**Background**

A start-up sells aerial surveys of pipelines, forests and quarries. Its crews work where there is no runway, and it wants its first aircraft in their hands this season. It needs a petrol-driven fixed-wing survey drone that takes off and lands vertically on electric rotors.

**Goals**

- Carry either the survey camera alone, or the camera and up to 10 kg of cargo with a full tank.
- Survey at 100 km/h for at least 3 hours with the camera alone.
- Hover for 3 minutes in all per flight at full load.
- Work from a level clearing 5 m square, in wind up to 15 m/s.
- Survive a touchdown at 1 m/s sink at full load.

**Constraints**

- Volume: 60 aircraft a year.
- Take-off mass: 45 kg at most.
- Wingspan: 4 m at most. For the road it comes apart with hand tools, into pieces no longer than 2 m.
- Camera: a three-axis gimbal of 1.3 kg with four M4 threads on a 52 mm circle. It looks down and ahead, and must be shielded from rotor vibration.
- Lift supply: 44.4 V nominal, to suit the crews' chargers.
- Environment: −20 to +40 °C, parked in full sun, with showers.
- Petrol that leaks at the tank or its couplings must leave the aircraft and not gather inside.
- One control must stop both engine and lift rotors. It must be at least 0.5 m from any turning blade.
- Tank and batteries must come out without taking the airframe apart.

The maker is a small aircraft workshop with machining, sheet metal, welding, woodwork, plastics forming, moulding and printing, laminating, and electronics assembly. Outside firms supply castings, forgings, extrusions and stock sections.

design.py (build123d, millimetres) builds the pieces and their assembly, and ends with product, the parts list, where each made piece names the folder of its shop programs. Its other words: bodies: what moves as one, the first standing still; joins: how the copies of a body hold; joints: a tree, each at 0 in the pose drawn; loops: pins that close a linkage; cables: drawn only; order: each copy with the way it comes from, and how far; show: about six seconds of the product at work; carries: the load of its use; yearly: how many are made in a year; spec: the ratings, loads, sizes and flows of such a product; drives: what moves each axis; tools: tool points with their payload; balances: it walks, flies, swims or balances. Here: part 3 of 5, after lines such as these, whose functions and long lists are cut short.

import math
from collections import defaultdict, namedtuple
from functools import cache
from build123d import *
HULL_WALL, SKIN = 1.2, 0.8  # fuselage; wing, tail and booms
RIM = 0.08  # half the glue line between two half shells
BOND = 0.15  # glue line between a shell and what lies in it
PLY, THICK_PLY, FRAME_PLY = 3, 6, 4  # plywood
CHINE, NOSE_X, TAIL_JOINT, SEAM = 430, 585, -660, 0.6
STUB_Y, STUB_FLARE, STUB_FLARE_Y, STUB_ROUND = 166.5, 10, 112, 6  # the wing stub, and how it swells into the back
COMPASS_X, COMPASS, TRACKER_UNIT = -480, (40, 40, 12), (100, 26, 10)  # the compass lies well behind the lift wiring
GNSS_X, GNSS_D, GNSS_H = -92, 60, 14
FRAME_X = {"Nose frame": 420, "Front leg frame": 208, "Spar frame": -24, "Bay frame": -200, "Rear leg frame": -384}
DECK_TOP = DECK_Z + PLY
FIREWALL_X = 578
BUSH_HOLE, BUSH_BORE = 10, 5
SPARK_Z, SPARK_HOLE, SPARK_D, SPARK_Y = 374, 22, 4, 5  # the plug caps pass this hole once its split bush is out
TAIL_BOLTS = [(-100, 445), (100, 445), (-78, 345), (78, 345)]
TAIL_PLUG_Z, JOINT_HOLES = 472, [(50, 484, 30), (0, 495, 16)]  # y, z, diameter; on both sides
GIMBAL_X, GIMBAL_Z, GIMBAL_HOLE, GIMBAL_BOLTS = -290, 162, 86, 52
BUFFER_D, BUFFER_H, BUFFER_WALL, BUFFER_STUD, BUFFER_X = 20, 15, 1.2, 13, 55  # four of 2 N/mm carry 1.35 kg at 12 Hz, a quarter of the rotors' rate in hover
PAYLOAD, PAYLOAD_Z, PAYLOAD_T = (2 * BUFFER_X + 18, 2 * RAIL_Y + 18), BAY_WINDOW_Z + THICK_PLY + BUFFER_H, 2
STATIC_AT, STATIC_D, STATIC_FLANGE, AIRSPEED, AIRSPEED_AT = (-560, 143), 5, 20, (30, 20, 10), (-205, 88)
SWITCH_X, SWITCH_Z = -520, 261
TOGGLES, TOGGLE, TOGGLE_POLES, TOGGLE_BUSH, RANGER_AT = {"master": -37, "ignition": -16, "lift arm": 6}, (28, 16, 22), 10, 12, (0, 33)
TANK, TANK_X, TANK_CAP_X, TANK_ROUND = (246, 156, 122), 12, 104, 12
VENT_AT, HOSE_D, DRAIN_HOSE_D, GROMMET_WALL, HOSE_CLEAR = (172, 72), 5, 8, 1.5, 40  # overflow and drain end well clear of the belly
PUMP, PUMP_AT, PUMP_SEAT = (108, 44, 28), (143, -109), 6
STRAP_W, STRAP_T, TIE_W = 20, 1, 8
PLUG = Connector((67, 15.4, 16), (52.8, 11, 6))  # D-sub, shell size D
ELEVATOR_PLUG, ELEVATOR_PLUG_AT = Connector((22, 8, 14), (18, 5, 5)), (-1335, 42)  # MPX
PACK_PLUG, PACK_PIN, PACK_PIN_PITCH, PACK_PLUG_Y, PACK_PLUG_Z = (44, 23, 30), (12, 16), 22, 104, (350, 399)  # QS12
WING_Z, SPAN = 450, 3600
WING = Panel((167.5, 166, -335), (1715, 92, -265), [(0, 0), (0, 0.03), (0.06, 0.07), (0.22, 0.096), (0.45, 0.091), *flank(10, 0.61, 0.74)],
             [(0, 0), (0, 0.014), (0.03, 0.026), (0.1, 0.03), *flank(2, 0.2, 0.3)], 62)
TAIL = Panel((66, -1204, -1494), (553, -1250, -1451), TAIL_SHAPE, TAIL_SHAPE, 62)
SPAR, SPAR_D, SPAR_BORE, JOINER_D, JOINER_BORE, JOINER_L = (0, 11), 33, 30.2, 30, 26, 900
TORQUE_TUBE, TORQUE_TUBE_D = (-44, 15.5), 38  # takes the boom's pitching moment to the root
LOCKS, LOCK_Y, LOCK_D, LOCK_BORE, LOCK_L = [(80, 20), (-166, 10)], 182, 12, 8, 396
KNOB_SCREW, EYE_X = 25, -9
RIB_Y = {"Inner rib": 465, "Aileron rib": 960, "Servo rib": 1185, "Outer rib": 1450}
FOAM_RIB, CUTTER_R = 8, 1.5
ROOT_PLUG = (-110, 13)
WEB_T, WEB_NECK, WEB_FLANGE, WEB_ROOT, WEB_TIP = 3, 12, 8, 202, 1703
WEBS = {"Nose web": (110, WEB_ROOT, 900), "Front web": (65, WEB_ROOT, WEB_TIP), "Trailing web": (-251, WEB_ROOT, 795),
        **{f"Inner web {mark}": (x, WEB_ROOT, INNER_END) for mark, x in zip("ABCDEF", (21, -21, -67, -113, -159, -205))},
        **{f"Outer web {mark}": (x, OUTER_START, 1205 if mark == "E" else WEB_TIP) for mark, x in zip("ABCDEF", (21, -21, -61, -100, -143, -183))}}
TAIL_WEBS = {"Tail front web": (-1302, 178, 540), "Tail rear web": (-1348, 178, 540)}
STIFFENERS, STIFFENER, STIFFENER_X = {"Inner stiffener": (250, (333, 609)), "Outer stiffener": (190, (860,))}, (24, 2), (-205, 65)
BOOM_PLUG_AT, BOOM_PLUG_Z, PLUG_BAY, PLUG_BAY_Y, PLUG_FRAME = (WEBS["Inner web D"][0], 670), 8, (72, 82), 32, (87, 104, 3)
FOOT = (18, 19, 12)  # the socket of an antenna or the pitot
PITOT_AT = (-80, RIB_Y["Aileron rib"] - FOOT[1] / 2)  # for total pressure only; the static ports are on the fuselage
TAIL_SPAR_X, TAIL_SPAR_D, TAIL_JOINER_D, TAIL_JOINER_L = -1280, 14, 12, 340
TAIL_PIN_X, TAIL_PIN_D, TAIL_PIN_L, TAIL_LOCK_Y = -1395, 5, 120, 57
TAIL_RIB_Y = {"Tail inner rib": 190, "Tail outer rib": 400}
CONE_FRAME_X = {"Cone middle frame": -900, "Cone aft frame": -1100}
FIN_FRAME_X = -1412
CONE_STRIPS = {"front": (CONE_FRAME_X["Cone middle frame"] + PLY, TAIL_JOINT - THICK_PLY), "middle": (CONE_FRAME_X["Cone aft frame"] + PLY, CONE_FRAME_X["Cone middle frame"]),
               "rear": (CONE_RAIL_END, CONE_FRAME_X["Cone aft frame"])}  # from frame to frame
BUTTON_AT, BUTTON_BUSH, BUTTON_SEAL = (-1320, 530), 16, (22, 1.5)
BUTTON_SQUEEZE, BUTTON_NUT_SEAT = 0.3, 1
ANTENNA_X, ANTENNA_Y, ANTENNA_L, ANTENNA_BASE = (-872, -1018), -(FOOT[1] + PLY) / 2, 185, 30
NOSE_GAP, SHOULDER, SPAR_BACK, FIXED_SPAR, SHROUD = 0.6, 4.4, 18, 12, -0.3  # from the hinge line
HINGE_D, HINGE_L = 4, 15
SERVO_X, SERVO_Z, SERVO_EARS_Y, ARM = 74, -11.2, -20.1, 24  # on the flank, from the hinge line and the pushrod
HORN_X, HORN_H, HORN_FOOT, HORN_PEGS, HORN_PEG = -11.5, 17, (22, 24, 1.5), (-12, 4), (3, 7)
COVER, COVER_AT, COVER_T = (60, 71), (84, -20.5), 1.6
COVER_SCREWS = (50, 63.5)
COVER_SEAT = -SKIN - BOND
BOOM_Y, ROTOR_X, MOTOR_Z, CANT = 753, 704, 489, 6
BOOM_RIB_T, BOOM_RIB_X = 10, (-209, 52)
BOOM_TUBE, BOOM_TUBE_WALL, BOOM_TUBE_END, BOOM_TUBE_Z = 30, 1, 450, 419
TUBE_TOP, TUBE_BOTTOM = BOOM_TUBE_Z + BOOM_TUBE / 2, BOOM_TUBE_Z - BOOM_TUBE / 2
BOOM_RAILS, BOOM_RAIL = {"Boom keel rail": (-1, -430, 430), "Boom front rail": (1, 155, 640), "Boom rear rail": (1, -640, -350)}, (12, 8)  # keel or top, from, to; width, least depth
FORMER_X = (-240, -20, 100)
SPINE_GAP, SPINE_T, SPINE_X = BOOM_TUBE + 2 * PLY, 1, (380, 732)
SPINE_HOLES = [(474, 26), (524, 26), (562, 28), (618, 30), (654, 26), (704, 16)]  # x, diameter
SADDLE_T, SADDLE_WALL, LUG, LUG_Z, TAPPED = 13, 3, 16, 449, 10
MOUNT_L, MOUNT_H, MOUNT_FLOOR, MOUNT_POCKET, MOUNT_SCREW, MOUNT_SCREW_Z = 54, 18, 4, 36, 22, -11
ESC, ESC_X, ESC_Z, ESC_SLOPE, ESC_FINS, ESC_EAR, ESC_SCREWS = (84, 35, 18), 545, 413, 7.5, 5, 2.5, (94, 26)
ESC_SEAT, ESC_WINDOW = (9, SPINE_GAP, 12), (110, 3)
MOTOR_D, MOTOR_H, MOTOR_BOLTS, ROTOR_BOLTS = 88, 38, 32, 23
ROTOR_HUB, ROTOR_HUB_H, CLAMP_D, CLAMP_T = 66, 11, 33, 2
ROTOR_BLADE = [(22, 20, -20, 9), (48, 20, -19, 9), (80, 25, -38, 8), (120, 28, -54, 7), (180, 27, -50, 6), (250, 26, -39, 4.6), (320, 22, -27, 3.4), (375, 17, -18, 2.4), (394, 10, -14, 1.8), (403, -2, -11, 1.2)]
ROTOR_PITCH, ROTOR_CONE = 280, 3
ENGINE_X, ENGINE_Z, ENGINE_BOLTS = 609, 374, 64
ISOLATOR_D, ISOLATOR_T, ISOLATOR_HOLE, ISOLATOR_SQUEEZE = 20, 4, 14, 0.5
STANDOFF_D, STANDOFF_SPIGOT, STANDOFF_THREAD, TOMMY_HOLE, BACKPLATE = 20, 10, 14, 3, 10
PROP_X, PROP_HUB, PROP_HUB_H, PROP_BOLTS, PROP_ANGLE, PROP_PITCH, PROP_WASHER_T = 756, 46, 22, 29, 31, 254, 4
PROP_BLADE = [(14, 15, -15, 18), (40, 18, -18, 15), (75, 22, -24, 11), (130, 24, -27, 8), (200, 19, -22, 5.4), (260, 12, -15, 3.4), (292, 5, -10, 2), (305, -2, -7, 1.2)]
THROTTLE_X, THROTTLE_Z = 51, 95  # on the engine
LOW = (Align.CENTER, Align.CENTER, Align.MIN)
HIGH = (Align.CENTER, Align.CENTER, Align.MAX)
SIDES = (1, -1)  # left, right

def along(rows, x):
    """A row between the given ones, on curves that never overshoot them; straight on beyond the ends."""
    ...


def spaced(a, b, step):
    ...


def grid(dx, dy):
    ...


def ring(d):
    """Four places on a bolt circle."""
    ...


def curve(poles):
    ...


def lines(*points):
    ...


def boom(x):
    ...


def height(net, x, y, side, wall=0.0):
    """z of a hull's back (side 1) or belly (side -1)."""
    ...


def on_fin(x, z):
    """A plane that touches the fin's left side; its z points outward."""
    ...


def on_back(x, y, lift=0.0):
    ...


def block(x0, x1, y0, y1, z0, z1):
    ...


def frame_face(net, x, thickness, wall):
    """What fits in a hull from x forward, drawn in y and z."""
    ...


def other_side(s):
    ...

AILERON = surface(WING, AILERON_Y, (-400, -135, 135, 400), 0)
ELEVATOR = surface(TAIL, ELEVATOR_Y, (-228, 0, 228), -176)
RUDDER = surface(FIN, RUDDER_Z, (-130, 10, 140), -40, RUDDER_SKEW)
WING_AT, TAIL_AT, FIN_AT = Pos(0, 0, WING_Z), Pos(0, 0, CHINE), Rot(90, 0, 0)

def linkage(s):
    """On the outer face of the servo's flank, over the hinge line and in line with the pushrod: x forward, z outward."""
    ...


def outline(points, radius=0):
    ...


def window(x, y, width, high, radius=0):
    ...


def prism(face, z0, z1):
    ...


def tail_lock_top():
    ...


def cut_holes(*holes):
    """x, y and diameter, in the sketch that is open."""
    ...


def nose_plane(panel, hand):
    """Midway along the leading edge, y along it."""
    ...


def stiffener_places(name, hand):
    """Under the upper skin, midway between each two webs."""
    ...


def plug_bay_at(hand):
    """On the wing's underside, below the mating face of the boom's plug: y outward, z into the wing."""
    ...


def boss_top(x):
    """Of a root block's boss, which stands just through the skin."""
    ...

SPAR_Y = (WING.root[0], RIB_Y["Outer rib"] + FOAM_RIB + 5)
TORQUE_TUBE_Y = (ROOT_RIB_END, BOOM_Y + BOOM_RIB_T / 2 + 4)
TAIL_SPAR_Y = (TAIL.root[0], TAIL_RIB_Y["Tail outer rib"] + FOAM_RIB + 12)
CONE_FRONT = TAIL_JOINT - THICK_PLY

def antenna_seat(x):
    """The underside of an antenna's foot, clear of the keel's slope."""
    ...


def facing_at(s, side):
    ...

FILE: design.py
@cache
def make_horn():
    """Its foot is bonded on the facing, and its pegs in the spar."""
    aft = -SHOULDER - 0.6 - HORN_FOOT[0]
    with BuildPart() as horn:
        with BuildSketch():
            add(window(aft + HORN_FOOT[0] / 2, sum(HORN_PEGS) / 2, *HORN_FOOT[:2], 2))
        extrude(amount=HORN_FOOT[2])
        with Locations(*[(HORN_X, y) for y in HORN_PEGS]):
            Cylinder(HORN_PEG[0] / 2, HORN_PEG[1], align=HIGH)
        with BuildSketch(Plane.XZ.offset(3)):
            Polygon((aft + 1, 1), (HORN_X + 6, 1), (3.3, HORN_H - 3), (-3.3, HORN_H + 3), align=None)
            with Locations((0, HORN_H)):
                Circle(4.5)
            cut_holes((0, HORN_H, 3.2))
        extrude(amount=3)
    return horn.part


def cover_screws():
    return [(COVER_AT[0] + x, COVER_AT[1] + y) for x, y in grid(*COVER_SCREWS)]


EAR_HOLES = [(SERVO_X + x, SERVO_Z + z) for x in (-14.65, 34.85) for z in (-5, 5)]  # standard servo, 49.5 x 10


@cache
def make_servo_frame():
    with BuildPart() as frame:
        with BuildSketch(Plane.XY.offset(COVER_SEAT)):
            add(window(*COVER_AT, COVER[0] + 10, COVER[1] + 10, 6))
            add(window(*COVER_AT, COVER[0] - 2.4, COVER[1] - 14, 1), mode=Mode.SUBTRACT)
        extrude(amount=-3)
        with Locations(*[(x, y, COVER_SEAT) for x, y in cover_screws()]):
            Cylinder(3, 6, align=HIGH)
            Cylinder(0.85, 6, align=HIGH, mode=Mode.SUBTRACT)
    return frame.part


@cache
def make_servo_cover():
    """The servo lies on it and is screwed to its two lugs."""
    with BuildPart() as cover:
        with BuildSketch(Plane.XY.offset(COVER_SEAT)):
            add(window(*COVER_AT, *COVER, 3.4))
            add(window(SERVO_X, -4.5, 30, 5, 1), mode=Mode.SUBTRACT)
            cut_holes(*[(x, y, 2.5) for x, y in cover_screws()])
        extrude(amount=COVER_T)
        with Locations(*[(x, SERVO_EARS_Y - 4.5, COVER_SEAT) for x in (SERVO_X - 14.35, SERVO_X + 34.55)]):
            Box(7.8, 9, 19.6, align=HIGH)
        with Locations(*[Location((x, SERVO_EARS_Y, z), (90, 0, 0)) for x, z in EAR_HOLES]):
            Cylinder(1.15, 20, mode=Mode.SUBTRACT)
    return cover.part


ROD_SPAN = math.hypot(SERVO_X, HORN_H - SERVO_Z - ARM)
ROD_SLOPE = math.degrees(math.atan2(HORN_H - SERVO_Z - ARM, SERVO_X))
ROD_EYE = 9  # from a rod end's eye to the rod's tip
ROD_L = round(ROD_SPAN - 2 * ROD_EYE)


@cache
def make_pushrod():
    with BuildPart() as rod:
        Cylinder(1.5, ROD_L)
    return rod.part


# ================================================================ inside the booms
def motor_seat(side):
    """In a boom's axes, at x = 0: the motor leans toward this side."""
    return Pos(0, 0, MOTOR_Z) * Rot(-side * CANT, 0, 0)


def spine_screws():
    """x and z."""
    return [(ROTOR_X + way * MOUNT_SCREW, MOTOR_Z + MOUNT_SCREW_Z) for way in SIDES]


@cache
def make_boom_tube():
    """The boom's beam: 101 MPa at the front saddle under a rotor's full 165 N."""
    with BuildPart() as tube:
        with BuildSketch(Plane.YZ):
            RectangleRounded(BOOM_TUBE, BOOM_TUBE, 2)
            RectangleRounded(BOOM_TUBE - 2 * BOOM_TUBE_WALL, BOOM_TUBE - 2 * BOOM_TUBE_WALL, 1, mode=Mode.SUBTRACT)
        extrude(amount=BOOM_TUBE_END, both=True)
    return tube.part


@cache
def make_spine_plate():
    """A pair carries a motor from the tube's end, up the boom's curve; the shell holds both edges."""
    edge = lambda x, side: height(boom, x, SPINE_GAP / 2 + SPINE_T, side, SKIN + BOND)
    with BuildPart() as plate:
        with BuildSketch():
            with BuildLine():
                for side in SIDES:
                    Spline(*[(x, edge(x, side)) for x in spaced(*SPINE_X, 22)])
                for x in SPINE_X:
                    Line((x, edge(x, -1)), (x, edge(x, 1)))
            make_face()
            cut_holes(*[(x, (edge(x, -1) + edge(x, 1)) / 2, d) for x, d in SPINE_HOLES], *[(x, z, 3.4) for x, z in spine_screws()])
        extrude(amount=SPINE_T, dir=(0, 0, 1))
    return plate.part


@cache
def make_packer():
    """Bonded between the tube and a spine plate; it also keeps carbon and aluminium apart."""
    with BuildPart() as packer:
        with BuildSketch():
            add(window((SPINE_X[0] + BOOM_TUBE_END) / 2, BOOM_TUBE_Z, BOOM_TUBE_END - SPINE_X[0], BOOM_TUBE - 4, 2))
        extrude(amount=PLY)
    return packer.part


@cache
def make_boom_rail(name):
    """Rigid foam across the seam of the boom's halves, which it also joins to the tube."""
    (side, *ends), (wide, deep) = BOOM_RAILS[name], BOOM_RAIL
    edge = [(x, height(boom, x, wide / 2, side, SKIN)) for x in spaced(*ends, 30)]
    seat = BOOM_TUBE_Z + side * BOOM_TUBE / 2
    inner = [(x, z - side * deep) if abs(x) > BOOM_TUBE_END else (x, seat) for x, z in edge]
    with BuildPart() as rail:
        with BuildSketch():
            with BuildLine():
                Spline(*edge)
                Polyline(edge[0], *inner, edge[-1])
            make_face()
        extrude(amount=wide, dir=(0, 0, 1))
    return rail.part


@cache
def make_boom_former():
    """Stands beside the tube and steadies the shell where it is open under the wing; the leads pass through it."""
    with BuildPart() as former:
        with BuildSketch():
            add(frame_face(boom, 0, PLY, SKIN - RIM))
            add(frame_face(boom, min(FORMER_X), PLY, SKIN - RIM), mode=Mode.INTERSECT)
            add(window(BOOM_TUBE / 2 + 20, TUBE_TOP - 30, 40, 60), mode=Mode.INTERSECT)
            with Locations((BOOM_TUBE / 2 + 7, TUBE_BOTTOM + 10)):
                SlotOverall(20, 7, rotation=90, mode=Mode.SUBTRACT)
        extrude(amount=PLY)
    return former.part


@cache
def make_esc_seat():
    """Bonded between the spine plates; a controller is screwed to two of them from below, and its leads pass through the arch."""
    with BuildPart() as seat:
        Box(*ESC_SEAT, align=LOW)
        Box(ESC_SEAT[0], ESC_SCREWS[1] - 8, ESC_SEAT[2] - 3, align=LOW, mode=Mode.SUBTRACT)
        with Locations(*[(0, side * ESC_SCREWS[1] / 2) for side in SIDES]):
            Cylinder(1.15, ESC_SEAT[2], align=LOW, mode=Mode.SUBTRACT)
    return seat.part


def saddle_face():
    lug, across_flats = LUG_Z - BOOM_TUBE_Z, BOOM_TUBE + 2 * SADDLE_WALL
    with BuildSketch() as shape:
        RectangleRounded(across_flats, across_flats, 4)
        add(window(0, lug / 2, LUG, lug))
        fillet([v for v in shape.vertices() if abs(abs(v.X) - LUG / 2) < 0.1 and v.Y < lug - 1], 2.1)
        RectangleRounded(BOOM_TUBE + 2 * BOND, BOOM_TUBE + 2 * BOND, 2.1, mode=Mode.SUBTRACT)
    return shape.sketch.face()


@cache
def make_saddle():
    """Bonded round the tube; its lug bears on the boom rib and takes the bolt."""
    with BuildPart() as saddle:
        extrude(saddle_face(), SADDLE_T)
        with Locations(Location((0, 0, SADDLE_T / 2), (-90, 0, 0))):
            Cylinder(3, LUG_Z - BOOM_TUBE_Z, align=LOW, mode=Mode.SUBTRACT)  # M6
    return saddle.part


@cache
def make_motor_mount():
    """Its sides are upright between the spine plates; its faces lean with the motor."""
    lean = Rot(-CANT, 0, 0)
    with BuildPart() as mount:
        Box(MOUNT_L, SPINE_GAP, 60)
        with Locations(lean):
            Box(80, 80, MOUNT_H, align=HIGH, mode=Mode.INTERSECT)
            with Locations(*ring(MOTOR_BOLTS)):
                Cylinder(2.25, 50, mode=Mode.SUBTRACT)
            Cylinder(8, 50, mode=Mode.SUBTRACT)
        with BuildSketch(Plane(lean).offset(-MOUNT_FLOOR)):
            RectangleRounded(MOUNT_POCKET, 60, 4.5)
        extrude(amount=-MOUNT_H, mode=Mode.SUBTRACT)
        with Locations(*[Location((way * MOUNT_SCREW, side * SPINE_GAP / 2, MOUNT_SCREW_Z), (-side * 90, 0, 0)) for way in SIDES for side in SIDES]):
            Cylinder(1.5, TAPPED, align=HIGH, mode=Mode.SUBTRACT)  # M3
    return mount.part


@cache
def make_clamp_plate():
    with BuildPart() as plate:
        with BuildSketch():
            Circle(CLAMP_D / 2)
            cut_holes(*[(x, y, 4.3) for x, y in ring(ROTOR_BOLTS)], (0, 0, 6))
        extrude(amount=CLAMP_T)
    return plate.part


# ================================================================ engine mount
SQUEEZED = ISOLATOR_T - ISOLATOR_SQUEEZE
STANDOFF_L = ENGINE_X - FIREWALL_X - THICK_PLY - SQUEEZED
STANDOFF_TAIL = 2 * (THICK_PLY + SQUEEZED)


@cache
def make_standoff():
    """A washer is bolted hard on its spigot, which is short enough to squeeze each rubber flange by an eighth; the engine is screwed to its other end from the front."""
    spigot = STANDOFF_SPIGOT / 2
    with BuildPart() as standoff:
        with BuildSketch(Plane.XZ):
            Polygon((2.1, -STANDOFF_TAIL), (spigot - 0.3, -STANDOFF_TAIL), (spigot, 0.3 - STANDOFF_TAIL), (spigot, 0), (STANDOFF_D / 2, 0), (STANDOFF_D / 2, STANDOFF_L), (2.1, STANDOFF_L), align=None)
        revolve(axis=Axis.Z)
        with Locations((0, 0, STANDOFF_THREAD / 2 - STANDOFF_TAIL), (0, 0, STANDOFF_L - STANDOFF_THREAD / 2)):
            Cylinder(2.5, STANDOFF_THREAD, mode=Mode.SUBTRACT)  # M5
        with Locations(Location((0, 0, TOMMY_HOLE + 1), (90, 0, 0))):
            Cylinder(TOMMY_HOLE / 2, 2 * STANDOFF_D, mode=Mode.SUBTRACT)  # a pin holds it while the bolts are tightened
    return standoff.part


@cache
def make_prop_washer():
    with BuildPart() as washer:
        with BuildSketch():
            Circle(PROP_HUB / 2 - 2)
            cut_holes(*[(x, y, 5.5) for x, y in ring(PROP_BOLTS)], (0, 0, 10.2))
        extrude(amount=PROP_WASHER_T)
    return washer.part


# ================================================================ bought: rotors, motors, engine
def blades(rows, pitch, sense, hub, cone=0):
    """Two twisted blades along x, which turn about z."""
    def section(r, lead, trail, thick):
        twist = min(math.atan2(pitch, 2 * math.pi * r), math.radians(24) * min((r - rows[0][0]) / (rows[2][0] - rows[0][0]), 1))
        z = hub + cone * (r / rows[-1][0]) ** 2
        place = lambda s, t: (r, sense * ((u := lead + s * (trail - lead)) * math.cos(twist) - t * thick * math.sin(twist)), z + u * math.sin(twist) + t * thick * math.cos(twist))
        top = curve([place(s, t) for s, t in ((0, 0), (0, 0.4), (0.3, 0.75), (0.7, 0.45), (1, 0.06))])
        bottom = curve([place(s, t) for s, t in ((1, -0.06), (0.7, -0.15), (0.3, -0.5), (0, -0.35), (0, 0))])
        return Wire([top, *lines(place(1, 0.06), place(1, -0.06)), bottom])
    tip = rows[-1][0]
    blade = Solid.make_loft([section(r, *along(rows, r)) for r in (rows[0][0], *spaced(rows[1][0], tip - 30, 30), tip - 12, tip)])
    return [blade, blade.rotate(Axis.Z, 180)]


@cache
def make_rotor(sense):
    with BuildPart() as rotor:
        Cylinder(ROTOR_HUB / 2, ROTOR_HUB_H, align=LOW)
        fillet(rotor.edges().filter_by(GeomType.CIRCLE), 1.5)
        add(blades(ROTOR_BLADE, ROTOR_PITCH, sense, ROTOR_HUB_H / 2, ROTOR_CONE))
        Cylinder(5.05, 40, mode=Mode.SUBTRACT)
        with Locations(*ring(ROTOR_BOLTS)):
            Cylinder(2.15, 40, mode=Mode.SUBTRACT)
    return rotor.part


@cache
def make_propeller():
    with BuildPart() as prop:
        Cylinder(PROP_HUB / 2, PROP_HUB_H, align=LOW)
        add(blades(PROP_BLADE, PROP_PITCH, 1, PROP_HUB_H / 2))
        Cylinder(5.05, 60, mode=Mode.SUBTRACT)
        with Locations(*ring(PROP_BOLTS)):
            Cylinder(2.65, 60, mode=Mode.SUBTRACT)
    return prop.part


def turned(*profile):
    """A solid of revolution about z, from (radius, z) corners."""
    return Solid.revolve(Face(Wire.make_polygon([(r, 0, z) for r, z in profile])), 360, Axis.Z)

@cache
def make_motor_stator():
    r = MOTOR_D / 2
    with BuildPart() as stator:
        add(turned((7.2, 0), (23, 0), (23, 2.5), (r - 2, 4.5), (r, 6), (r, 10), (r - 5, 10), (r - 5, MOTOR_H - 8), (19, MOTOR_H - 8), (19, MOTOR_H - 12), (6.05, MOTOR_H - 12), (6.05, 3), (7.2, 3)))
        with Locations(*ring(MOTOR_BOLTS)):
            Cylinder(2, 9, align=LOW, mode=Mode.SUBTRACT)  # M4
    return stator.part


@cache
def make_motor_bell():
    r = MOTOR_D / 2
    with BuildPart() as bell:
        roof = [(6, -11.9), (8, -11.9), (8, -11), (17, -11), (17, -6.5), (r - 4.5, -6.5)], [(r, -6), (r - 4, -3), (19, -2), (18, 0), (5, 0), (5, 5), (4.5, 5.5), (0, 5.5)]
        inside, outside = ([(u, MOTOR_H + z) for u, z in corners] for corners in roof)
        add(turned((0, 1.5), (7, 1.5), (7, 2.9), (6, 2.9), *inside, (r - 4.5, 11), (r, 11), *outside))
        with BuildSketch(Plane.XY.offset(MOTOR_H - 7)):
            with PolarLocations(29, 8):
                SlotOverall(15, 9, rotation=90)
        extrude(amount=6, mode=Mode.SUBTRACT)  # cooling slots
        with Locations(*[(x, y, MOTOR_H) for x, y in ring(ROTOR_BOLTS)]):
            Cylinder(2, 9, align=HIGH, mode=Mode.SUBTRACT)  # M4
    return bell.part


ALONG_X, ALONG_Y = Plane.YZ.location, Plane.XZ.location * Rot(180, 0, 0)  # z turned to +x, and to +y
CYLINDER_X, HEAD_Y, SILENCER_AT = 44, 106, (62, 62)


@cache
def make_crankcase():
    """Flat twin; from the middle of its backplate, x along the crankshaft."""
    with BuildPart() as case:
        with BuildSketch(Plane.YZ):
            RectangleRounded(ENGINE_BOLTS + 16, ENGINE_BOLTS + 16, 8)
            cut_holes(*[(y, z, 5.5) for y, z in grid(ENGINE_BOLTS, ENGINE_BOLTS)])
        extrude(amount=BACKPLATE)
        add(ALONG_X * turned((0, 5), (32, 5), (32, 84), (26, 92), (19, 102), (18, 122), (8.05, 122), (8.05, 60), (0, 60)))
        for side in SIDES:
            barrel = Plane((CYLINDER_X, 0, 4), x_dir=(1, 0, 0), z_dir=(0, side, 0))
            with Locations(barrel):
                Cylinder(23, HEAD_Y - 8, align=LOW)
            for y in range(42, HEAD_Y - 10, 6):  # cooling fins
                with BuildSketch(barrel.offset(y)):
                    RectangleRounded(66, 62, 12)
                extrude(amount=2.5)
            with BuildSketch(barrel.offset(HEAD_Y - 10)):
                RectangleRounded(66, 62, 12)
            extrude(amount=10, taper=14)
            with Locations(*[(CYLINDER_X, side * HEAD_Y, 4 + z) for z in (-21, -14, -7, 7, 14, 21)]):
                Box(70, 12, 3, mode=Mode.SUBTRACT)
            with Locations((CYLINDER_X, side * SILENCER_AT[0], 20)):
                Box(36, 22, 17, align=LOW)  # exhaust flange
        with Locations((THROTTLE_X, 0, 20)):
            Box(46, 46, 34, align=LOW)  # reed block
        with Locations((112, 0, -17)):
            Box(16, 12, 10, align=HIGH)  # Hall sensor
    return case.part


@cache
def make_crankshaft():
    hub = PROP_X - ENGINE_X
    with BuildPart() as shaft:
        add(turned((0, 61), (8, 61), (8, 122.5), (16, 122.5), (16, hub - 12), (PROP_HUB / 2 - 2, hub - 11), (PROP_HUB / 2 - 2, hub), (5, hub), (5, hub + 27), (4, hub + 28), (0, hub + 28)))
        add([make_ring(30, 34, z, z + 1) for z in (125, 128, 131)], mode=Mode.SUBTRACT)  # grooves in the propeller's driver
        with Locations(*[(x, y, hub) for x, y in ring(PROP_BOLTS)]):
            Cylinder(2.5, 14, align=HIGH, mode=Mode.SUBTRACT)  # M5
    return shaft.part


@cache
def make_silencer():
    with BuildPart() as can:
        add(ALONG_X * turned((0, 3), (20, 3), (24, 7), (24, 80), (20, 87), (10, 91), (0, 91)))
        with Locations((CYLINDER_X, 0, 37 - SILENCER_AT[1])):
            Box(30, 18, 8, align=LOW)
        with Locations((19, 0, 0)):
            Cylinder(10, 122, align=LOW)
            Cylinder(8.8, 122, align=LOW, mode=Mode.SUBTRACT)
    return can.part


@cache
def make_plug_cap():
    with BuildPart() as cap:
        Cylinder(7, 16, align=LOW)
        with Locations(Location((0, 0, 11), (0, -90, 0))):
            Cylinder(4.5, 34, align=LOW)
    return cap.part


@cache
def make_throttle_body():
    """With its injector and servo; z = 0 is the throttle's axis."""
    with BuildPart() as body:
        add(turned((10, 54 - THROTTLE_Z), (20, 54 - THROTTLE_Z), (20, -34), (17, -32), (17, 14), (28, 18), (29, 18), (29, 20), (28, 20), (28, 31), (10, 31)))
        with Locations((-8, -26, -12)):
            Box(40, 22, 30)  # servo
        with Locations(Location((14, 0, -22), (0, 70, 0))):
            Cylinder(7, 22, align=LOW)  # injector
        with Locations(ALONG_Y):
            Cylinder(2.55, 44, mode=Mode.SUBTRACT)
    return body.part


@cache
def make_throttle():
    with BuildPart() as throttle:
        with Locations(ALONG_Y):
            Cylinder(2.5, 43)
        Cylinder(9.7, 1)
        with Locations((6, 19.5, 0)):
            Box(20, 3, 8)
    return throttle.part


@cache
def make_air_filter():
    with BuildPart() as can:
        add(turned((10, 0), (37, 0), (37, 3), (35.5, 3), (35.5, 36), (38, 36), (38, 40), (36, 42), (29, 42), (28, 40.5), (26, 42), (0, 43), (0, 38), (28, 38), (28, 4), (10, 4)))
    return can.part


@cache
def make_isolator():
    """Drawn before it is squeezed."""
    with BuildPart() as bush:
        add(turned((STANDOFF_SPIGOT / 2, 0.5 - THICK_PLY), (ISOLATOR_HOLE / 2, 0.5 - THICK_PLY), (ISOLATOR_HOLE / 2, 0), (ISOLATOR_D / 2, 0), (ISOLATOR_D / 2, ISOLATOR_T), (STANDOFF_SPIGOT / 2, ISOLATOR_T)))
    return bush.part


@cache
def make_cable_bush():
    outer, deep = BUSH_HOLE / 2 - 0.05, 2 * THICK_PLY
    with BuildPart() as bush:
        add(turned((BUSH_BORE / 2, -deep), (outer, -deep), (outer, 0), (outer + 2, 0), (outer + 2, 2), (BUSH_BORE / 2, 2)))
    return bush.part


@cache
def make_spark_bush():
    """Slit to both bores, so that it comes off the leads."""
    outer, deep = SPARK_HOLE / 2 + 0.1, 2 * THICK_PLY
    with BuildPart() as bush:
        add(turned((0, -deep), (outer - 1, -deep), (outer, 1 - deep), (outer, 0), (outer + 2, 0), (outer + 2, 2), (0, 2)))
        for side in SIDES:
            with Locations((side * SPARK_Y, 0)):
                Cylinder(SPARK_D / 2, 3 * deep, mode=Mode.SUBTRACT)
            with Locations((side * (SPARK_Y + outer / 2), 0)):
                Box(outer, 0.3, 3 * deep, mode=Mode.SUBTRACT)
    return bush.part


@cache
def make_grommet(hose):
    """z = 0 is the shell's outer face."""
    bore, groove, lip, inner = hose / 2, hose / 2 + GROMMET_WALL, hose / 2 + 2 * GROMMET_WALL, -HULL_WALL - 0.1
    with BuildPart() as grommet:
        add(turned((bore, inner - 1.5), (lip, inner - 1.5), (lip, inner), (groove, inner), (groove, 0.2), (lip, 0.2), (lip, 1.7), (bore, 1.7)))
    return grommet.part


# ================================================================ bought: servos, hinges, gimbal
@cache
def make_servo_case():
    """Standard size; the ears' underside is z = 0 and the output's axis is z."""
    with BuildPart() as case:
        with BuildSketch(Plane.XY.offset(-26.7)):
            add(window(-10.1, 0, 40.4, 20, 1))
        extrude(amount=36.7)
        with BuildSketch():
            add(window(-10.1, 0, 54.5, 20, 1.6))
            cut_holes(*[(x - 10.1, y, 3.4) for x, y in grid(49.5, 10)])
        extrude(amount=2.5)
        Cylinder(6.5, 11.6, align=LOW)
        with Locations((0, 0, 11.6)):
            Hole(3, 6)
    return case.part


@cache
def make_servo_arm():
    """The output shaft with a 25-tooth aluminium arm."""
    with BuildPart() as arm:
        add(turned((0, 5.8), (2.95, 5.8), (2.95, 12), (4.6, 12), (4.6, 17.1), (2.7, 17.1), (2.7, 18.6), (0, 18.6)))
        with BuildSketch(Plane.XY.offset(14.1)):
            with Locations((0, ARM / 2)):
                SlotCenterToCenter(ARM, 7, rotation=90)
            cut_holes((0, ARM, 3.2))
        extrude(amount=3)
    return arm.part


@cache
def make_link_bush():
    with BuildPart() as bush:
        add(turned((1.55, -3), (3.4, -3), (3.4, -2.1), (2.5, -2.1), (2.5, 2.1), (3.4, 2.1), (3.4, 3), (1.55, 3)))
    return bush.part


@cache
def make_rod_end():
    with BuildPart() as end:
        Cylinder(4.4, 4)
        with Locations((6, 0)):
            Box(6, 5.4, 4)
        with Locations(Location((ROD_EYE - 2, 0), (0, 90, 0))):
            Cylinder(2.8, 12, align=LOW)
        with Locations(Location((ROD_EYE - 1, 0), (0, 90, 0))):
            Cylinder(1.5, 12, align=LOW, mode=Mode.SUBTRACT)  # M3
        Cylinder(2.54, 4, mode=Mode.SUBTRACT)
    return end.part


def hinge_leaf(way):
    with BuildPart() as leaf:
        with Locations(Location((way * 3.2, 0), (0, way * 90, 0))):
            Cylinder(HINGE_D / 2, HINGE_L - 3.2, align=LOW)
        with BuildSketch(Plane.XZ):
            Circle(1.4)
            with Locations((way * 2, 0)):
                Rectangle(4, 1.4)
        extrude(amount=1.4 if way > 0 else 0.5, both=True)
    return leaf.part


@cache
def make_hinge_fork():
    with BuildPart() as fork:
        add(hinge_leaf(1))
        Box(3.6, 1.1, 4, mode=Mode.SUBTRACT)
        with Locations(ALONG_Y):
            Cylinder(0.6, 2.8)
    return fork.part


@cache
def make_hinge_tongue():
    with BuildPart() as tongue:
        add(hinge_leaf(-1))
        with Locations(ALONG_Y):
            Cylinder(0.63, 3, mode=Mode.SUBTRACT)
    return tongue.part


GIMBAL_TOP = PAYLOAD_Z - GIMBAL_Z


@cache
def make_gimbal_base():
    """All four parts are drawn from the point where the three axes meet."""
    with BuildPart() as base:
        add(turned((0, GIMBAL_TOP), (33, GIMBAL_TOP), (33, 72), (31, 70), (10.05, 70), (10.05, 95), (0, 95)))
        with Locations(*[(x, y, GIMBAL_TOP) for x, y in ring(GIMBAL_BOLTS)]):
            Cylinder(2, 9, align=HIGH, mode=Mode.SUBTRACT)  # M4
    return base.part


@cache
def make_gimbal_arm():
    with BuildPart() as arm:
        add(turned((0, 59), (31, 59), (31, 69.5), (10, 69.5), (10, 94.5), (0, 94.5)))
        with BuildSketch(Plane.XZ):
            Polygon((0, 68), (-58, 68), (-80, 44), (-80, 0), (-70, 0), (-70, 40), (-54, 59), (0, 59), align=None)
        extrude(amount=15, both=True)
        add(ALONG_X * turned((0, -82), (24, -82), (24, -62.5), (0, -62.5)))
        add(ALONG_X * turned((0, -76), (6.05, -76), (6.05, -62), (0, -62)), mode=Mode.SUBTRACT)
    return arm.part


@cache
def make_gimbal_yoke():
    with BuildPart() as yoke:
        with BuildSketch():
            add(window(-22, 0, 80, 108, 20))
            add(window(0, 0, 108, 89, 14), mode=Mode.SUBTRACT)
            add(window(50, 0, 100, 140), mode=Mode.SUBTRACT)
        extrude(amount=12, both=True)
        for side in SIDES:
            add(ALONG_Y * turned((5.05, side * 44.5), (19, side * 44.5), (19, side * 55), (0, side * 55), (0, side * 52), (5.05, side * 52)))
        add(ALONG_Y * turned((0, -52), (5.05, -52), (5.05, 52), (0, 52)), mode=Mode.SUBTRACT)
        add(ALONG_X * turned((0, -75.5), (6, -75.5), (6, -60), (0, -60)))
    return yoke.part


@cache
def make_gimbal_camera():
    with BuildPart() as camera:
        Sphere(50)
        Box(110, 88, 110, mode=Mode.INTERSECT)
        add(ALONG_X * turned((0, 41), (23, 41), (26, 44), (26, 60), (0, 60)), mode=Mode.SUBTRACT)  # lens
        with Locations(ALONG_Y):
            Cylinder(5, 103)
    return camera.part


# ================================================================ bought: boxes, plugs, straps, antennas
@cache
def make_box(size, radius=3):
    with BuildPart() as box:
        with BuildSketch():
            RectangleRounded(*size[:2], radius)
        extrude(amount=size[2])
    return box.part


@cache
def make_tank():
    with BuildPart() as tank:
        Box(*TANK, align=LOW)
        fillet(tank.edges(), TANK_ROUND)
        with Locations((TANK_CAP_X - TANK_X, 0, TANK[2] - 4)):
            Cylinder(16, 18, align=LOW)  # cap with filler, vent and pick-up
        room = block(1.5 - TANK[0] / 2, TANK[0] / 2 - 1.5, 1.5 - TANK[1] / 2, TANK[1] / 2 - 1.5, 1.5, TANK[2] - 1.5)
        add(room.fillet(TANK_ROUND - 1.5, room.edges()), mode=Mode.SUBTRACT)
    return tank.part


@cache
def make_strap(width, high, radius=0, tray=None):
    """Round a load, its tray if it has one, and what they stand on, whose top is z = 0."""
    with BuildPart() as strap:
        with BuildSketch(Plane.YZ):
            for grow, mode in ((STRAP_T, Mode.ADD), (0, Mode.SUBTRACT)):
                foot = [(tray[1] / 2, -PLY - grow), (tray[1] / 2, tray[2] + 1), (width / 2, high / 2)] if tray else [(width / 2, -PLY - grow)]
                half = [(y + grow, z) for y, z in foot + [(width / 2, high + grow)]]
                face = outline(half + [(-y, z) for y, z in half[::-1]])
                add(face.fillet_2d(radius + grow, face.vertices().group_by(Axis.Y)[-1]) if radius else face, mode=mode)
        extrude(amount=STRAP_W / 2, both=True)
    return strap.part


@cache
def make_tie():
    """Round a battery's plug and socket, between their leads."""
    with BuildPart() as tie:
        with BuildSketch(Plane.YZ):
            Rectangle(PACK_PLUG[1] + 2 * STRAP_T, 2 * (PACK_PLUG[2] + STRAP_T))
            Rectangle(PACK_PLUG[1], 2 * PACK_PLUG[2], mode=Mode.SUBTRACT)
        extrude(amount=TIE_W / 2, both=True)
    return tie.part


@cache
def make_esc():
    with BuildPart() as esc:
        Box(*ESC, align=LOW)
        with Locations(*[(0, y) for y in range(-14, 15, 4)]):
            Box(ESC[0], 2.4, ESC_FINS, align=LOW, mode=Mode.SUBTRACT)  # heat sink
        with BuildSketch(Plane.XY.offset(ESC_FINS)):
            Rectangle(ESC_SCREWS[0] + 8, ESC[1])
            cut_holes(*[(x, y, 3.2) for x, y in grid(*ESC_SCREWS)])
        extrude(amount=ESC_EAR)
    return esc.part


def plug_nose(connector, play):
    """Keyed by its D shape; z = 0 is the mating face."""
    long, wide, deep = connector.nose[0] / 2 + play, connector.nose[1] / 2 + play, connector.nose[2] + play
    slant = 2 * wide * math.tan(math.radians(10))
    return prism(outline([(-long, -wide), (long, -wide), (long - slant, wide), (slant - long, wide)], 1.5), 0, deep)


@cache
def make_plug(connector):
    with BuildPart() as plug:
        Box(*connector.body, align=HIGH)
        add(plug_nose(connector, 0))
    return plug.part


@cache
def make_socket(connector):
    with BuildPart() as socket:
        Box(*connector.body, align=LOW)
        add(plug_nose(connector, 0.1), mode=Mode.SUBTRACT)
    return socket.part


@cache
def make_battery_plug():
    """Its slotted pins spring into the socket; z = 0 is the mating face."""
    with BuildPart() as plug:
        Box(*PACK_PLUG, align=HIGH)
        with Locations(*[(side * PACK_PIN_PITCH / 2, 0) for side in SIDES]):
            Cylinder(PACK_PIN[0] / 2 + 0.02, PACK_PIN[1], align=LOW)
        chamfer(plug.edges().filter_by(GeomType.CIRCLE).group_by(Axis.Z)[-1], 1)
    return plug.part


@cache
def make_battery_socket():
    with BuildPart() as socket:
        Box(*PACK_PLUG, align=LOW)
        with Locations(*[(side * PACK_PIN_PITCH / 2, 0) for side in SIDES]):
            Cylinder(PACK_PIN[0] / 2, PACK_PIN[1] + 1, align=LOW, mode=Mode.SUBTRACT)
    return socket.part


@cache
def make_toggle(poles):
    """Its lever is pulled out before it can be moved."""
    with BuildPart() as switch:
        with Locations((0, 0, -3)):
            Box(TOGGLE[0], TOGGLE[1] + 4 * (poles - 1), TOGGLE[2], align=HIGH)
        with Locations(*[(0, (k - (poles - 1) / 2) * TOGGLE_POLES, -3 - TOGGLE[2]) for k in range(poles)]):
            Box(TOGGLE[0] - 6, 0.8, 8, align=HIGH)
        add(turned((0, -3), (TOGGLE_BUSH / 2, -3), (TOGGLE_BUSH / 2, 8), (2.5, 8), (2.5, 11), (4.5, 13), (4.5, 22), (3, 24), (0, 24)))
    return switch.part


@cache
def make_stop_button():
    """z = 0 is the underside of its flange."""
    bush, flange = BUTTON_BUSH / 2, BUTTON_SEAL[0] / 2
    with BuildPart() as button:
        add(turned((0, -24), (bush - 1, -24), (bush - 1, -10), (bush, -10), (bush, 0), (flange, 0), (flange, 2), (5, 2), (5, 6), (12, 6), (12, 9), (8, 12), (0, 13)))
    return button.part


@cache
def make_static_port():
    """z = 0 is the shell's outer face."""
    with BuildPart() as port:
        add(turned((0.5, 0.6), (6, 0.6), (STATIC_FLANGE / 2, 0), (STATIC_D / 2, 0), (STATIC_D / 2, -4), (1.25, -4), (1.25, -10), (0.5, -10)))
    return port.part


@cache
def make_rangefinder():
    with BuildPart() as ranger:
        Box(35, 19, 6, align=HIGH)
        Box(42, 24, 10, align=LOW)
        with Locations((-8.5, 0, -6), (8.5, 0, -6)):
            Cylinder(6, 3, mode=Mode.SUBTRACT)
    return ranger.part


@cache
def make_gnss():
    with BuildPart() as disc:
        add(turned((0, 0), (GNSS_D / 2 - 1, 0), (GNSS_D / 2, 1), (GNSS_D / 2, GNSS_H - 5), (GNSS_D / 2 - 4, GNSS_H - 1.5), (GNSS_D / 4, GNSS_H), (0, GNSS_H)))
    return disc.part


@cache
def make_whip(folded):
    """Its base stands up in the foot from z = 0; one of the two is folded aft at its knuckle."""
    knuckle = -ANTENNA_BASE
    with BuildPart() as whip:
        add(turned((0, FOOT[2]), (4, FOOT[2]), (4, 0), (5, 0), (5, knuckle), (0, knuckle)))
        with Locations((0, 0, knuckle)):
            Sphere(6)
            with Locations(Rot(0, -90 if folded else 180, 0)):
                Cone(5.5, 2.6, ANTENNA_L - 25 * (not folded), align=LOW)
    return whip.part


@cache
def make_pitot():
    """Its mast stands up in the foot from z = 0."""
    with BuildPart() as pitot:
        with Locations((0, 0, FOOT[2])):
            Cylinder(4, 52, align=HIGH)
        add(Pos(0, 0, -35) * ALONG_X * turned((0, -6), (3.2, -6), (3.2, 56), (1, 62), (1, 40), (0, 40)))
    return pitot.part


@cache
def make_buffer():
    """A thin silicone ball between two steel ends."""
    neck, cap = BUFFER_D / 2 - 3.5, 2
    with BuildPart() as buffer:
        with BuildSketch(Plane.XZ):
            with BuildLine():
                Polyline((neck, cap), (neck, 0), (2, 0), (2, -BUFFER_STUD), (0, -BUFFER_STUD), (0, cap), (neck - BUFFER_WALL, cap))
                Polyline((neck, BUFFER_H - cap), (neck, BUFFER_H), (2, BUFFER_H), (2, BUFFER_H - 5), (3, BUFFER_H - 5), (3, BUFFER_H - cap), (neck - BUFFER_WALL, BUFFER_H - cap))
                for less in (0, BUFFER_WALL):
                    ThreePointArc((neck - less, cap), (BUFFER_D / 2 - less, BUFFER_H / 2), (neck - less, BUFFER_H - cap))
            make_face()
        revolve(axis=Axis.Z)
    return buffer.part


# ================================================================ bought: fasteners
HEADS = {"cap": {3: (5.5, 3), 4: (7, 4), 5: (8.5, 5), 6: (10, 6)}, "button": {3: (5.7, 1.65), 5: (9.5, 2.75)}, "tapping": {2.2: (4.2, 1.8), 2.9: (5.5, 2.4)}}


@cache
def make_screw(kind, d, length):
    across, high = HEADS[kind][d]
    crown = {"cap": [(across / 2, 0.9 * high), (0.45 * across, high)], "button": [(across / 2, 0.15 * high), (0.44 * across, 0.45 * high), (0.22 * across, high)], "tapping": [(across / 2, 0.55 * high), (0.33 * across, high)]}[kind]
    tip = [(0.1 * d, -length), (d / 2, 0.8 * d - length)] if kind == "tapping" else [(0.38 * d, -length), (d / 2, 0.12 * d - length)]
    with BuildPart() as screw:
        add(turned((0, -length), *tip, (d / 2, 0), (across / 2, 0), *crown, (0, high)))
        with BuildSketch(Plane.XY.offset(high)):
            if kind == "tapping":
                Rectangle(0.55 * across, 0.12 * across)
                Rectangle(0.12 * across, 0.55 * across)
            else:
                RegularPolygon((0.4 if kind == "cap" else 0.31) * d, 6, major_radius=False)
        extrude(amount=-0.55 * high, mode=Mode.SUBTRACT)
    return screw.part


@cache
def make_nut(d, flats, high, collar=0.0):
    with BuildPart() as nut:
        with BuildSketch():
            RegularPolygon(flats / 2, 6, major_radius=False)
        extrude(amount=high)
        Cylinder(0.47 * flats, high + collar, align=LOW)
        Cylinder(d / 2, 20, mode=Mode.SUBTRACT)
    return nut.part


@cache
def make_ring(bore, d, low, high):
    with BuildPart() as washer:
        add(turned((bore / 2, low), (d / 2, low), (d / 2, high), (bore / 2, high)))
    return washer.part


@cache
def make_tee_nut(d, barrel, flange):
    with BuildPart() as nut:
        add(turned((d / 2, -1.2), (flange / 2, -1.2), (flange / 2, 0), (barrel / 2, 0), (barrel / 2, THICK_PLY - 0.5), (d / 2, THICK_PLY - 0.5)))
    return nut.part


@cache
def make_knob_screw():
    with BuildPart() as screw:
        add(turned((0, -KNOB_SCREW), (2, -KNOB_SCREW), (2, 0), (4, 0), (4, 6), (8, 6), (8, 9.5), (0, 9.5)))
    return screw.part


@cache
def make_wing_screw():
    with BuildPart() as screw:
        add(turned((0, -KNOB_SCREW), (2, -KNOB_SCREW), (2, 0), (4.5, 0), (3.5, 5), (0, 5)))
        with BuildSketch(Plane.YZ):
            add(outline([(-3, 1), (3, 1), (14, 6), (13, 12), (2, 5.5), (-2, 5.5), (-13, 12), (-14, 6)], 1.5))
        extrude(amount=1.2, both=True)
    return screw.part


@cache
def make_eye():
    with BuildPart() as eye:
        add(turned((0, -8), (2, -8), (2, 0), (5, 0), (5, 3), (0, 3)))
        with BuildSketch(Plane.XZ):
            add(window(0, 11, 20, 18, 5))
            add(window(0, 11.5, 13, 11, 2.5), mode=Mode.SUBTRACT)
        extrude(amount=2, both=True)
    return eye.part


# ================================================================ where the pieces go, what they are bonded to, and in what order
PLACES, BODIES, JOINS = defaultdict(list), defaultdict(list, airframe=[]), []
JOINTS, LOOPS, DRIVES = [], [], []
UP, DOWN, FORWARD, AFT = (0, 0, 1), (0, 0, -1), (1, 0, 0), (-1, 0, 0)
FLIP, TURN = Rot(180, 0, 0), Rot(0, 0, 90)
HAND = {1: "Left", -1: "Right"}


def put(name, *places, body="airframe", on=(), by="glue"):
    """Notes the places of new copies of a piece and joins each to the copies named in on; gives their names."""
    copies = [f"{name}-{len(PLACES[name]) + k + 1}" for k in range(len(places))]
    PLACES[name] += places
    BODIES[body] += copies
    JOINS.extend([copy, other, by] for copy in copies for other in on)
    return copies


def point(at, x=0, y=0, z=0):
    return [round(v, 3) for v in (at * Pos(x, y, z)).position]


def way(at, x=0, y=0, z=0):
    return [round(v, 5) for v in (at * Pos(x, y, z)).position - at.position]


def step(copies, source=UP, travel=60):
    return {"put": copies, "from": list(source), "travel": travel}


def group(name, steps, source=UP, travel=100):
    return [{"group": name, "steps": steps}, step(["@" + name], source, travel)]


def screws(name, places, body="airframe", travel=30):
    """One step for each screw, which comes along its own axis."""
    return [step(put(name, at, body=body), way(at, z=1), travel) for at in places]


def across(x):
    return Plane.YZ.offset(x).location


def lengthwise(y, thickness, hand):
    """For a rib that stands from y outward."""
    return Plane.XZ.offset(-y - thickness if hand > 0 else y).location


def spanwise(x, z, ends, hand):
    return Pos(x, hand * sum(ends) / 2, z) * ALONG_Y


def drive(name, on, at, by, rated, peak, speed, **limits):
    """A hinge about the z of at, and the motor that turns it."""
    JOINTS.append({"name": name, "type": "hinge", "on": on, "moves": name, "at": point(at), "axis": way(at, z=1), **limits})
    DRIVES.append({"joint": name, "by": by, "rated": rated, "peak": peak, "speed": speed})


def root_plug_at(hand):
    return Plane((ROOT_PLUG[0], hand * (STUB_Y + WING.root[0]) / 2, WING_Z + ROOT_PLUG[1]), x_dir=FORWARD, z_dir=(0, -hand, 0)).location


def boom_plug_at(hand):
    return plug_bay_at(hand) * Plane((0, 0, BOOM_PLUG_Z + PLUG.body[1] / 2), x_dir=FORWARD, z_dir=(0, -1, 0)).location


def elevator_plug_at(hand):
    return Plane((ELEVATOR_PLUG_AT[0], hand * ELEVATOR_PLUG_AT[1], CHINE), x_dir=FORWARD, z_dir=(0, -hand, 0)).location


def servo_at(panel_at, s):
    return panel_at * linkage(s) * Plane((SERVO_X, SERVO_EARS_Y, SERVO_Z), x_dir=AFT, z_dir=(0, 1, 0)).location


def motor_at(end, side):
    return Pos(end * ROTOR_X, side * BOOM_Y) * motor_seat(side)


TAIL_PLUG_AT = Pos(TAIL_JOINT, 0, TAIL_PLUG_Z) * ALONG_X
ENGINE_AT, GIMBAL_AT, SWITCH_AT = Pos(ENGINE_X, 0, ENGINE_Z), Pos(GIMBAL_X, 0, GIMBAL_Z), Pos(SWITCH_X, 0, SWITCH_Z)
PACK_PLUGS_AT = [Plane((FRAME_X["Front leg frame"] + FRAME_PLY + 2, PACK_PLUG_Y, z), x_dir=UP, z_dir=AFT).location for z in PACK_PLUG_Z]
STOP_BUTTON_AT, PUMP_SEAT_AT = on_fin(*BUTTON_AT).location, Pos(*PUMP_AT, DECK_TOP + PUMP_SEAT)
COMPASS_AT = on_back(COMPASS_X, 0, BOND).location * FLIP
SURFACES = {("aileron", 1): AILERON, ("aileron", -1): other_side(AILERON), ("elevator", 1): ELEVATOR, ("elevator", -1): other_side(ELEVATOR), ("rudder", 1): RUDDER}
RANGES = {"aileron": [-28, 22], "elevator": [-25, 25], "rudder": [-25, 25]}


def control(kind, hand, panel_at, post):
    """Builds a control surface, hinges it to its post, and fits its servo and pushrod."""
    s, title = SURFACES[kind, hand], kind.capitalize()
    name = kind if kind == "rudder" else f"{HAND[hand].lower()} {kind}"
    handed = name.capitalize() if kind == "elevator" else title
    at, flank_at, servo = panel_at * s.plane.location, panel_at * linkage(s), servo_at(panel_at, s)
    out, beside, ahead = way(flank_at, z=1), way(flank_at, y=1), way(at, x=1)
    spar = put(f"{handed} spar", at, body=name)
    core = put(f"{title} core", at, body=name, on=spar)
    facing = put(f"{handed} horn facing", panel_at * facing_at(s, -1), body=name, on=spar + core)
    steps = [{"put": spar}, step(core, way(at, x=-1)), step(put(f"{title} facing", panel_at * facing_at(s, 1), body=name, on=spar + core), way(at, z=1)), step(facing, out),
             step(put("Horn", flank_at, body=name, on=facing + spar), out)]
    steps += [step(put("Hinge tongue", at * Pos(0, y), body=name, on=spar) + put("Hinge fork", at * Pos(0, y), on=post), ahead, 30) for y in s.hinges]
    order = group(name, steps, way(at, x=-1), 40)

    case, arm = put("Servo case", servo), put("Servo arm", servo, body=name + " servo")
    steps = [{"put": put("Servo cover", flank_at)}, step(case + arm, way(flank_at, z=-1))]
    steps += screws("Tapping screw", [flank_at * Pos(x, SERVO_EARS_Y + 2.5, z) * ALONG_Y for x, z in EAR_HOLES], travel=12)
    order += group(name + " servo", steps, out, 40)
    order += screws("Cover screw", [flank_at * Pos(x, y, COVER_SEAT + COVER_T) for x, y in cover_screws()])

    rod_at = flank_at * Pos(0, 0, HORN_H) * Rot(0, ROD_SLOPE, 0)
    eyes = [rod_at * Pos(x, 0) * Plane((0, 0, 0), x_dir=toward, z_dir=(0, 1, 0)).location for x, toward in ((0, FORWARD), (ROD_SPAN, AFT))]
    steps = [{"put": put("Pushrod", rod_at * Pos(ROD_SPAN / 2, 0) * ALONG_X, body=name + " link")}]
    steps += [step(put("Rod nut", eye * Pos(ROD_EYE + 10, 0) * ALONG_X, body=name + " link"), way(eye, x=-1), 20) for eye in eyes]
    steps += [step(put("Link end", eye, body=name + " link") + put("Link bush", eye, body=body), way(eye, x=-1), 20) for eye, body in zip(eyes, (name, name + " servo"))]
    order += group(name + " link", steps, beside, 15)
    for eye, body in zip(eyes, (name, name + " servo")):
        order += screws("Link pin", [eye * Pos(0, 0, 3)], body, 15) + screws("Pin nut", [eye * Pos(0, 0, -6) * FLIP], body, 8)

    drive(name, "airframe", at * ALONG_Y, case + arm, 1.0, 1.4, 400, range=RANGES[kind])
    JOINTS.append({"name": name + " servo", "type": "hinge", "on": "airframe", "moves": name + " servo", "at": point(servo), "axis": beside})
    JOINTS.append({"name": name + " link", "type": "hinge", "on": name + " servo", "moves": name + " link", "at": point(eyes[1]), "axis": beside})
    LOOPS.append({"between": [name + " link", name], "at": point(eyes[0]), "axis": beside})
    return order


def crossing_webs(panel_at, webs, ribs, rib_y, hand):
    """Each is bonded to the ribs that it crosses."""
    return [put(name, panel_at * Pos(x, 0) * Rot(0, 0, 90 - 90 * hand) * across(-WEB_T / 2), on=[ribs[rib][0] for rib, y in rib_y.items() if start < y < end])[0] for name, (x, start, end) in webs.items()]


def wing(hand):
    side, outward, inward, s = HAND[hand], (0, hand, 0), (0, -hand, 0), SURFACES["aileron", hand]
    rib_at = lambda y, thickness: WING_AT * lengthwise(y, thickness, hand)
    spar = put("Wing spar", WING_AT * spanwise(*SPAR, SPAR_Y, hand))
    fitting = put(f"{side} root block", WING_AT, on=spar)
    root = put("Root rib", rib_at(WING.root[0], FRAME_PLY), on=spar + fitting)
    socket = put("Rear socket", WING_AT * Pos(LOCKS[1][0], 0) * Rot(0, 0, 90 - 90 * hand), on=root)
    tube = put("Torque tube", WING_AT * spanwise(*TORQUE_TUBE, TORQUE_TUBE_Y, hand), on=fitting)
    post = put("Aileron post", WING_AT * s.plane.location)
    ribs = {name: put(name, rib_at(y, FOAM_RIB)) for name, y in RIB_Y.items()}
    hard = put("Boom rib", rib_at(BOOM_Y - BOOM_RIB_T / 2, BOOM_RIB_T), on=spar + tube)
    webs = crossing_webs(WING_AT, WEBS, ribs, RIB_Y, hand)
    nose = put("Wing nose strip", WING_AT * nose_plane(WING, hand).location)
    inner = root + post + nose + webs + [copy for copies in ribs.values() for copy in copies]
    steps = [{"put": spar}, step(fitting, inward), step(root, inward), step(socket, outward), step(tube, outward), step(ribs["Inner rib"], outward, 1100), step(hard, outward, 800)]
    steps += [step(ribs[name], outward, 600) for name in list(RIB_Y)[1:]] + [step(post, AFT)]
    steps += [step(put("Plug", root_plug_at(hand), on=root), inward), step(webs), step(nose, FORWARD, 20)]
    eye_at = WING_AT * Pos(EYE_X, hand * LOCK_Y, boss_top(EYE_X))
    steps += [step(put("Eye insert", eye_at, on=fitting, by="press"))]
    if hand > 0:
        foot = put("Mast foot", WING_AT * Pos(*PITOT_AT, -FOOT[2] / 2), on=ribs["Aileron rib"])
        steps += [step(foot, inward, 20)]
    lower = put(f"{side} lower wing skin", WING_AT, on=inner)
    frame, bay = put("Servo frame", WING_AT * linkage(s), on=lower), put("Plug frame", plug_bay_at(hand), on=lower)
    upper = put(f"{side} upper wing skin", WING_AT, on=inner + lower)
    stiffeners = [copy for name in STIFFENERS for copy in put(name, *[WING_AT * at for at in stiffener_places(name, hand)], on=upper)]
    steps += group(f"{side.lower()} lower skin", [{"put": lower}, step(bay), step(put("Socket", boom_plug_at(hand), on=bay), way(plug_bay_at(hand), z=1), 30)], DOWN, 60) + [step(frame)]
    steps += group(f"{side.lower()} upper skin", [{"put": upper}, step(stiffeners, DOWN, 20)], UP, 60)
    steps += [step(put(f"{side} wing tip", WING_AT, on=lower + upper), outward, 30), *screws("Lifting eye", [eye_at])]
    if hand > 0:
        steps += [step(put("Pitot", PLACES["Mast foot"][-1], on=foot), DOWN, 30)]
    steps += control("aileron", hand, WING_AT, post)
    return group(f"{side.lower()} wing", steps, outward, 320) + screws("Wing lock screw", [WING_AT * Pos(x, hand * LOCK_Y, boss_top(x)) for x, _ in LOCKS])


def tailplane(hand):
    side, outward, s = HAND[hand], (0, hand, 0), SURFACES["elevator", hand]
    handed = TAIL_AT if hand > 0 else TAIL_AT * FLIP
    root = put(f"{side} tail root", TAIL_AT)
    spar = put("Tail spar", TAIL_AT * spanwise(TAIL_SPAR_X, 0, TAIL_SPAR_Y, hand), on=root)
    post = put("Elevator post", handed * ELEVATOR.plane.location)
    ribs = {name: put(name, TAIL_AT * lengthwise(y, FOAM_RIB, hand), on=post) for name, y in TAIL_RIB_Y.items()}
    webs = crossing_webs(TAIL_AT, TAIL_WEBS, ribs, TAIL_RIB_Y, hand)
    nose = put("Tail nose strip", TAIL_AT * nose_plane(TAIL, hand).location)
    inner = root + post + nose + webs + [copy for copies in ribs.values() for copy in copies]
    lower = put(f"{side} lower tail skin", TAIL_AT, on=inner)
    frame = put("Servo frame", TAIL_AT * linkage(s), on=lower)
    upper = put(f"{side} upper tail skin", TAIL_AT, on=inner + lower)
    steps = [{"put": root}, step(put("Elevator plug", elevator_plug_at(hand), on=root), (0, -hand, 0), 30), step(spar, outward), *[step(rib, outward, 330) for rib in ribs.values()], step(post, AFT),
             step(webs), step(nose, FORWARD, 20), step(lower, DOWN), step(frame), step(put("Tail tip", handed, on=lower + upper), UP, 30), step(upper), *control("elevator", hand, TAIL_AT, post)]
    return group(f"{side.lower()} tailplane", steps, outward, 200) + screws("Tail lock screw", [TAIL_AT * Pos(TAIL_SPAR_X, hand * TAIL_LOCK_Y, tail_lock_top()) * TURN])


def tail_cone():
    front = put("Cone front frame", across(CONE_FRONT))
    frames = [copy for name, x in CONE_FRAME_X.items() for copy in put(name, across(x))]
    back, keel = (put(name, lengthwise(-PLY / 2, PLY, 1), on=front + frames) for name in ("Cone back rail", "Cone keel rail"))
    steps = [{"put": front}, step(put("Tee nut", *[Pos(CONE_FRONT, y, z) * ALONG_X for y, z in TAIL_BOLTS], on=front, by="press"), AFT, 20), step(put("Tail plug", TAIL_PLUG_AT, on=front), FORWARD, 30)]
    feet = put("Mast foot", *[Pos(antenna_seat(x)) for x in ANTENNA_X], on=keel)
    fin = put("Fin frame", across(FIN_FRAME_X), on=keel)
    steps += [step(keel, AFT, 20), step(frames + fin, UP, 40), step(back, UP), step(feet, (0, -1, 0), 20)]
    strips = {side: [put(f"{name.capitalize()} {seam} strip", Pos(), on=rail)[0] for name in CONE_STRIPS] for side, seam, rail in ((1, "ridge", back), (-1, "keel", keel))}
    steps += [step(strips[1], UP, 40), step(strips[-1], DOWN, 40)]
    inner = front + frames + fin + strips[1] + strips[-1]
    left = put("Left cone half", Pos(), on=inner)
    half = [{"put": left}, *screws("Button seal", [STOP_BUTTON_AT]), *screws("Stop button", [STOP_BUTTON_AT * Pos(0, 0, BUTTON_SEAL[1] - BUTTON_SQUEEZE)]), *screws("Button nut", [STOP_BUTTON_AT * Pos(0, 0, -BUTTON_NUT_SEAT) * FLIP])]
    carrier, post = put("Tail block", TAIL_AT, on=left), put("Fin post", FIN_AT * RUDDER.plane.location, on=left)
    frame = put("Servo frame", FIN_AT * linkage(RUDDER), on=left)
    right = put("Right cone half", Pos(), on=inner + left + carrier + post)
    steps += [*group("left cone half", half, (0, 1, 0), 200), step(carrier + post + frame, (0, -1, 0), 120), step(right, (0, -1, 0), 200), step(put("Fin cap", FIN_AT, on=left + right), UP, 30)]
    steps += [step(put("Elevator socket", elevator_plug_at(hand), on=carrier), (0, hand, 0), 20) for hand in SIDES]
    steps += [step(put("Tail joiner", TAIL_AT * Pos(TAIL_SPAR_X, 0) * ALONG_Y, on=carrier) + put("Tail pin", TAIL_AT * Pos(TAIL_PIN_X, 0) * ALONG_Y, on=carrier), (0, 1, 0), 300)]
    steps += [step(put(name, Pos(antenna_seat(x)), on=[foot]), DOWN, 30) for name, x, foot in zip(("Radio antenna", "Video antenna"), ANTENNA_X, feet)]
    steps += control("rudder", 1, FIN_AT, post)
    return group("tail", steps, AFT, 60) + [{"put": put(name, Pos(TAIL_JOINT + THICK_PLY + lift, y, z) * ALONG_X), "path": [[90, 0, 0], [0, -y / 2, 0], [0, 0, 250]]}
                                            for y, z in TAIL_BOLTS for name, lift in (("Tail washer", 0), ("Tail bolt", 1))]
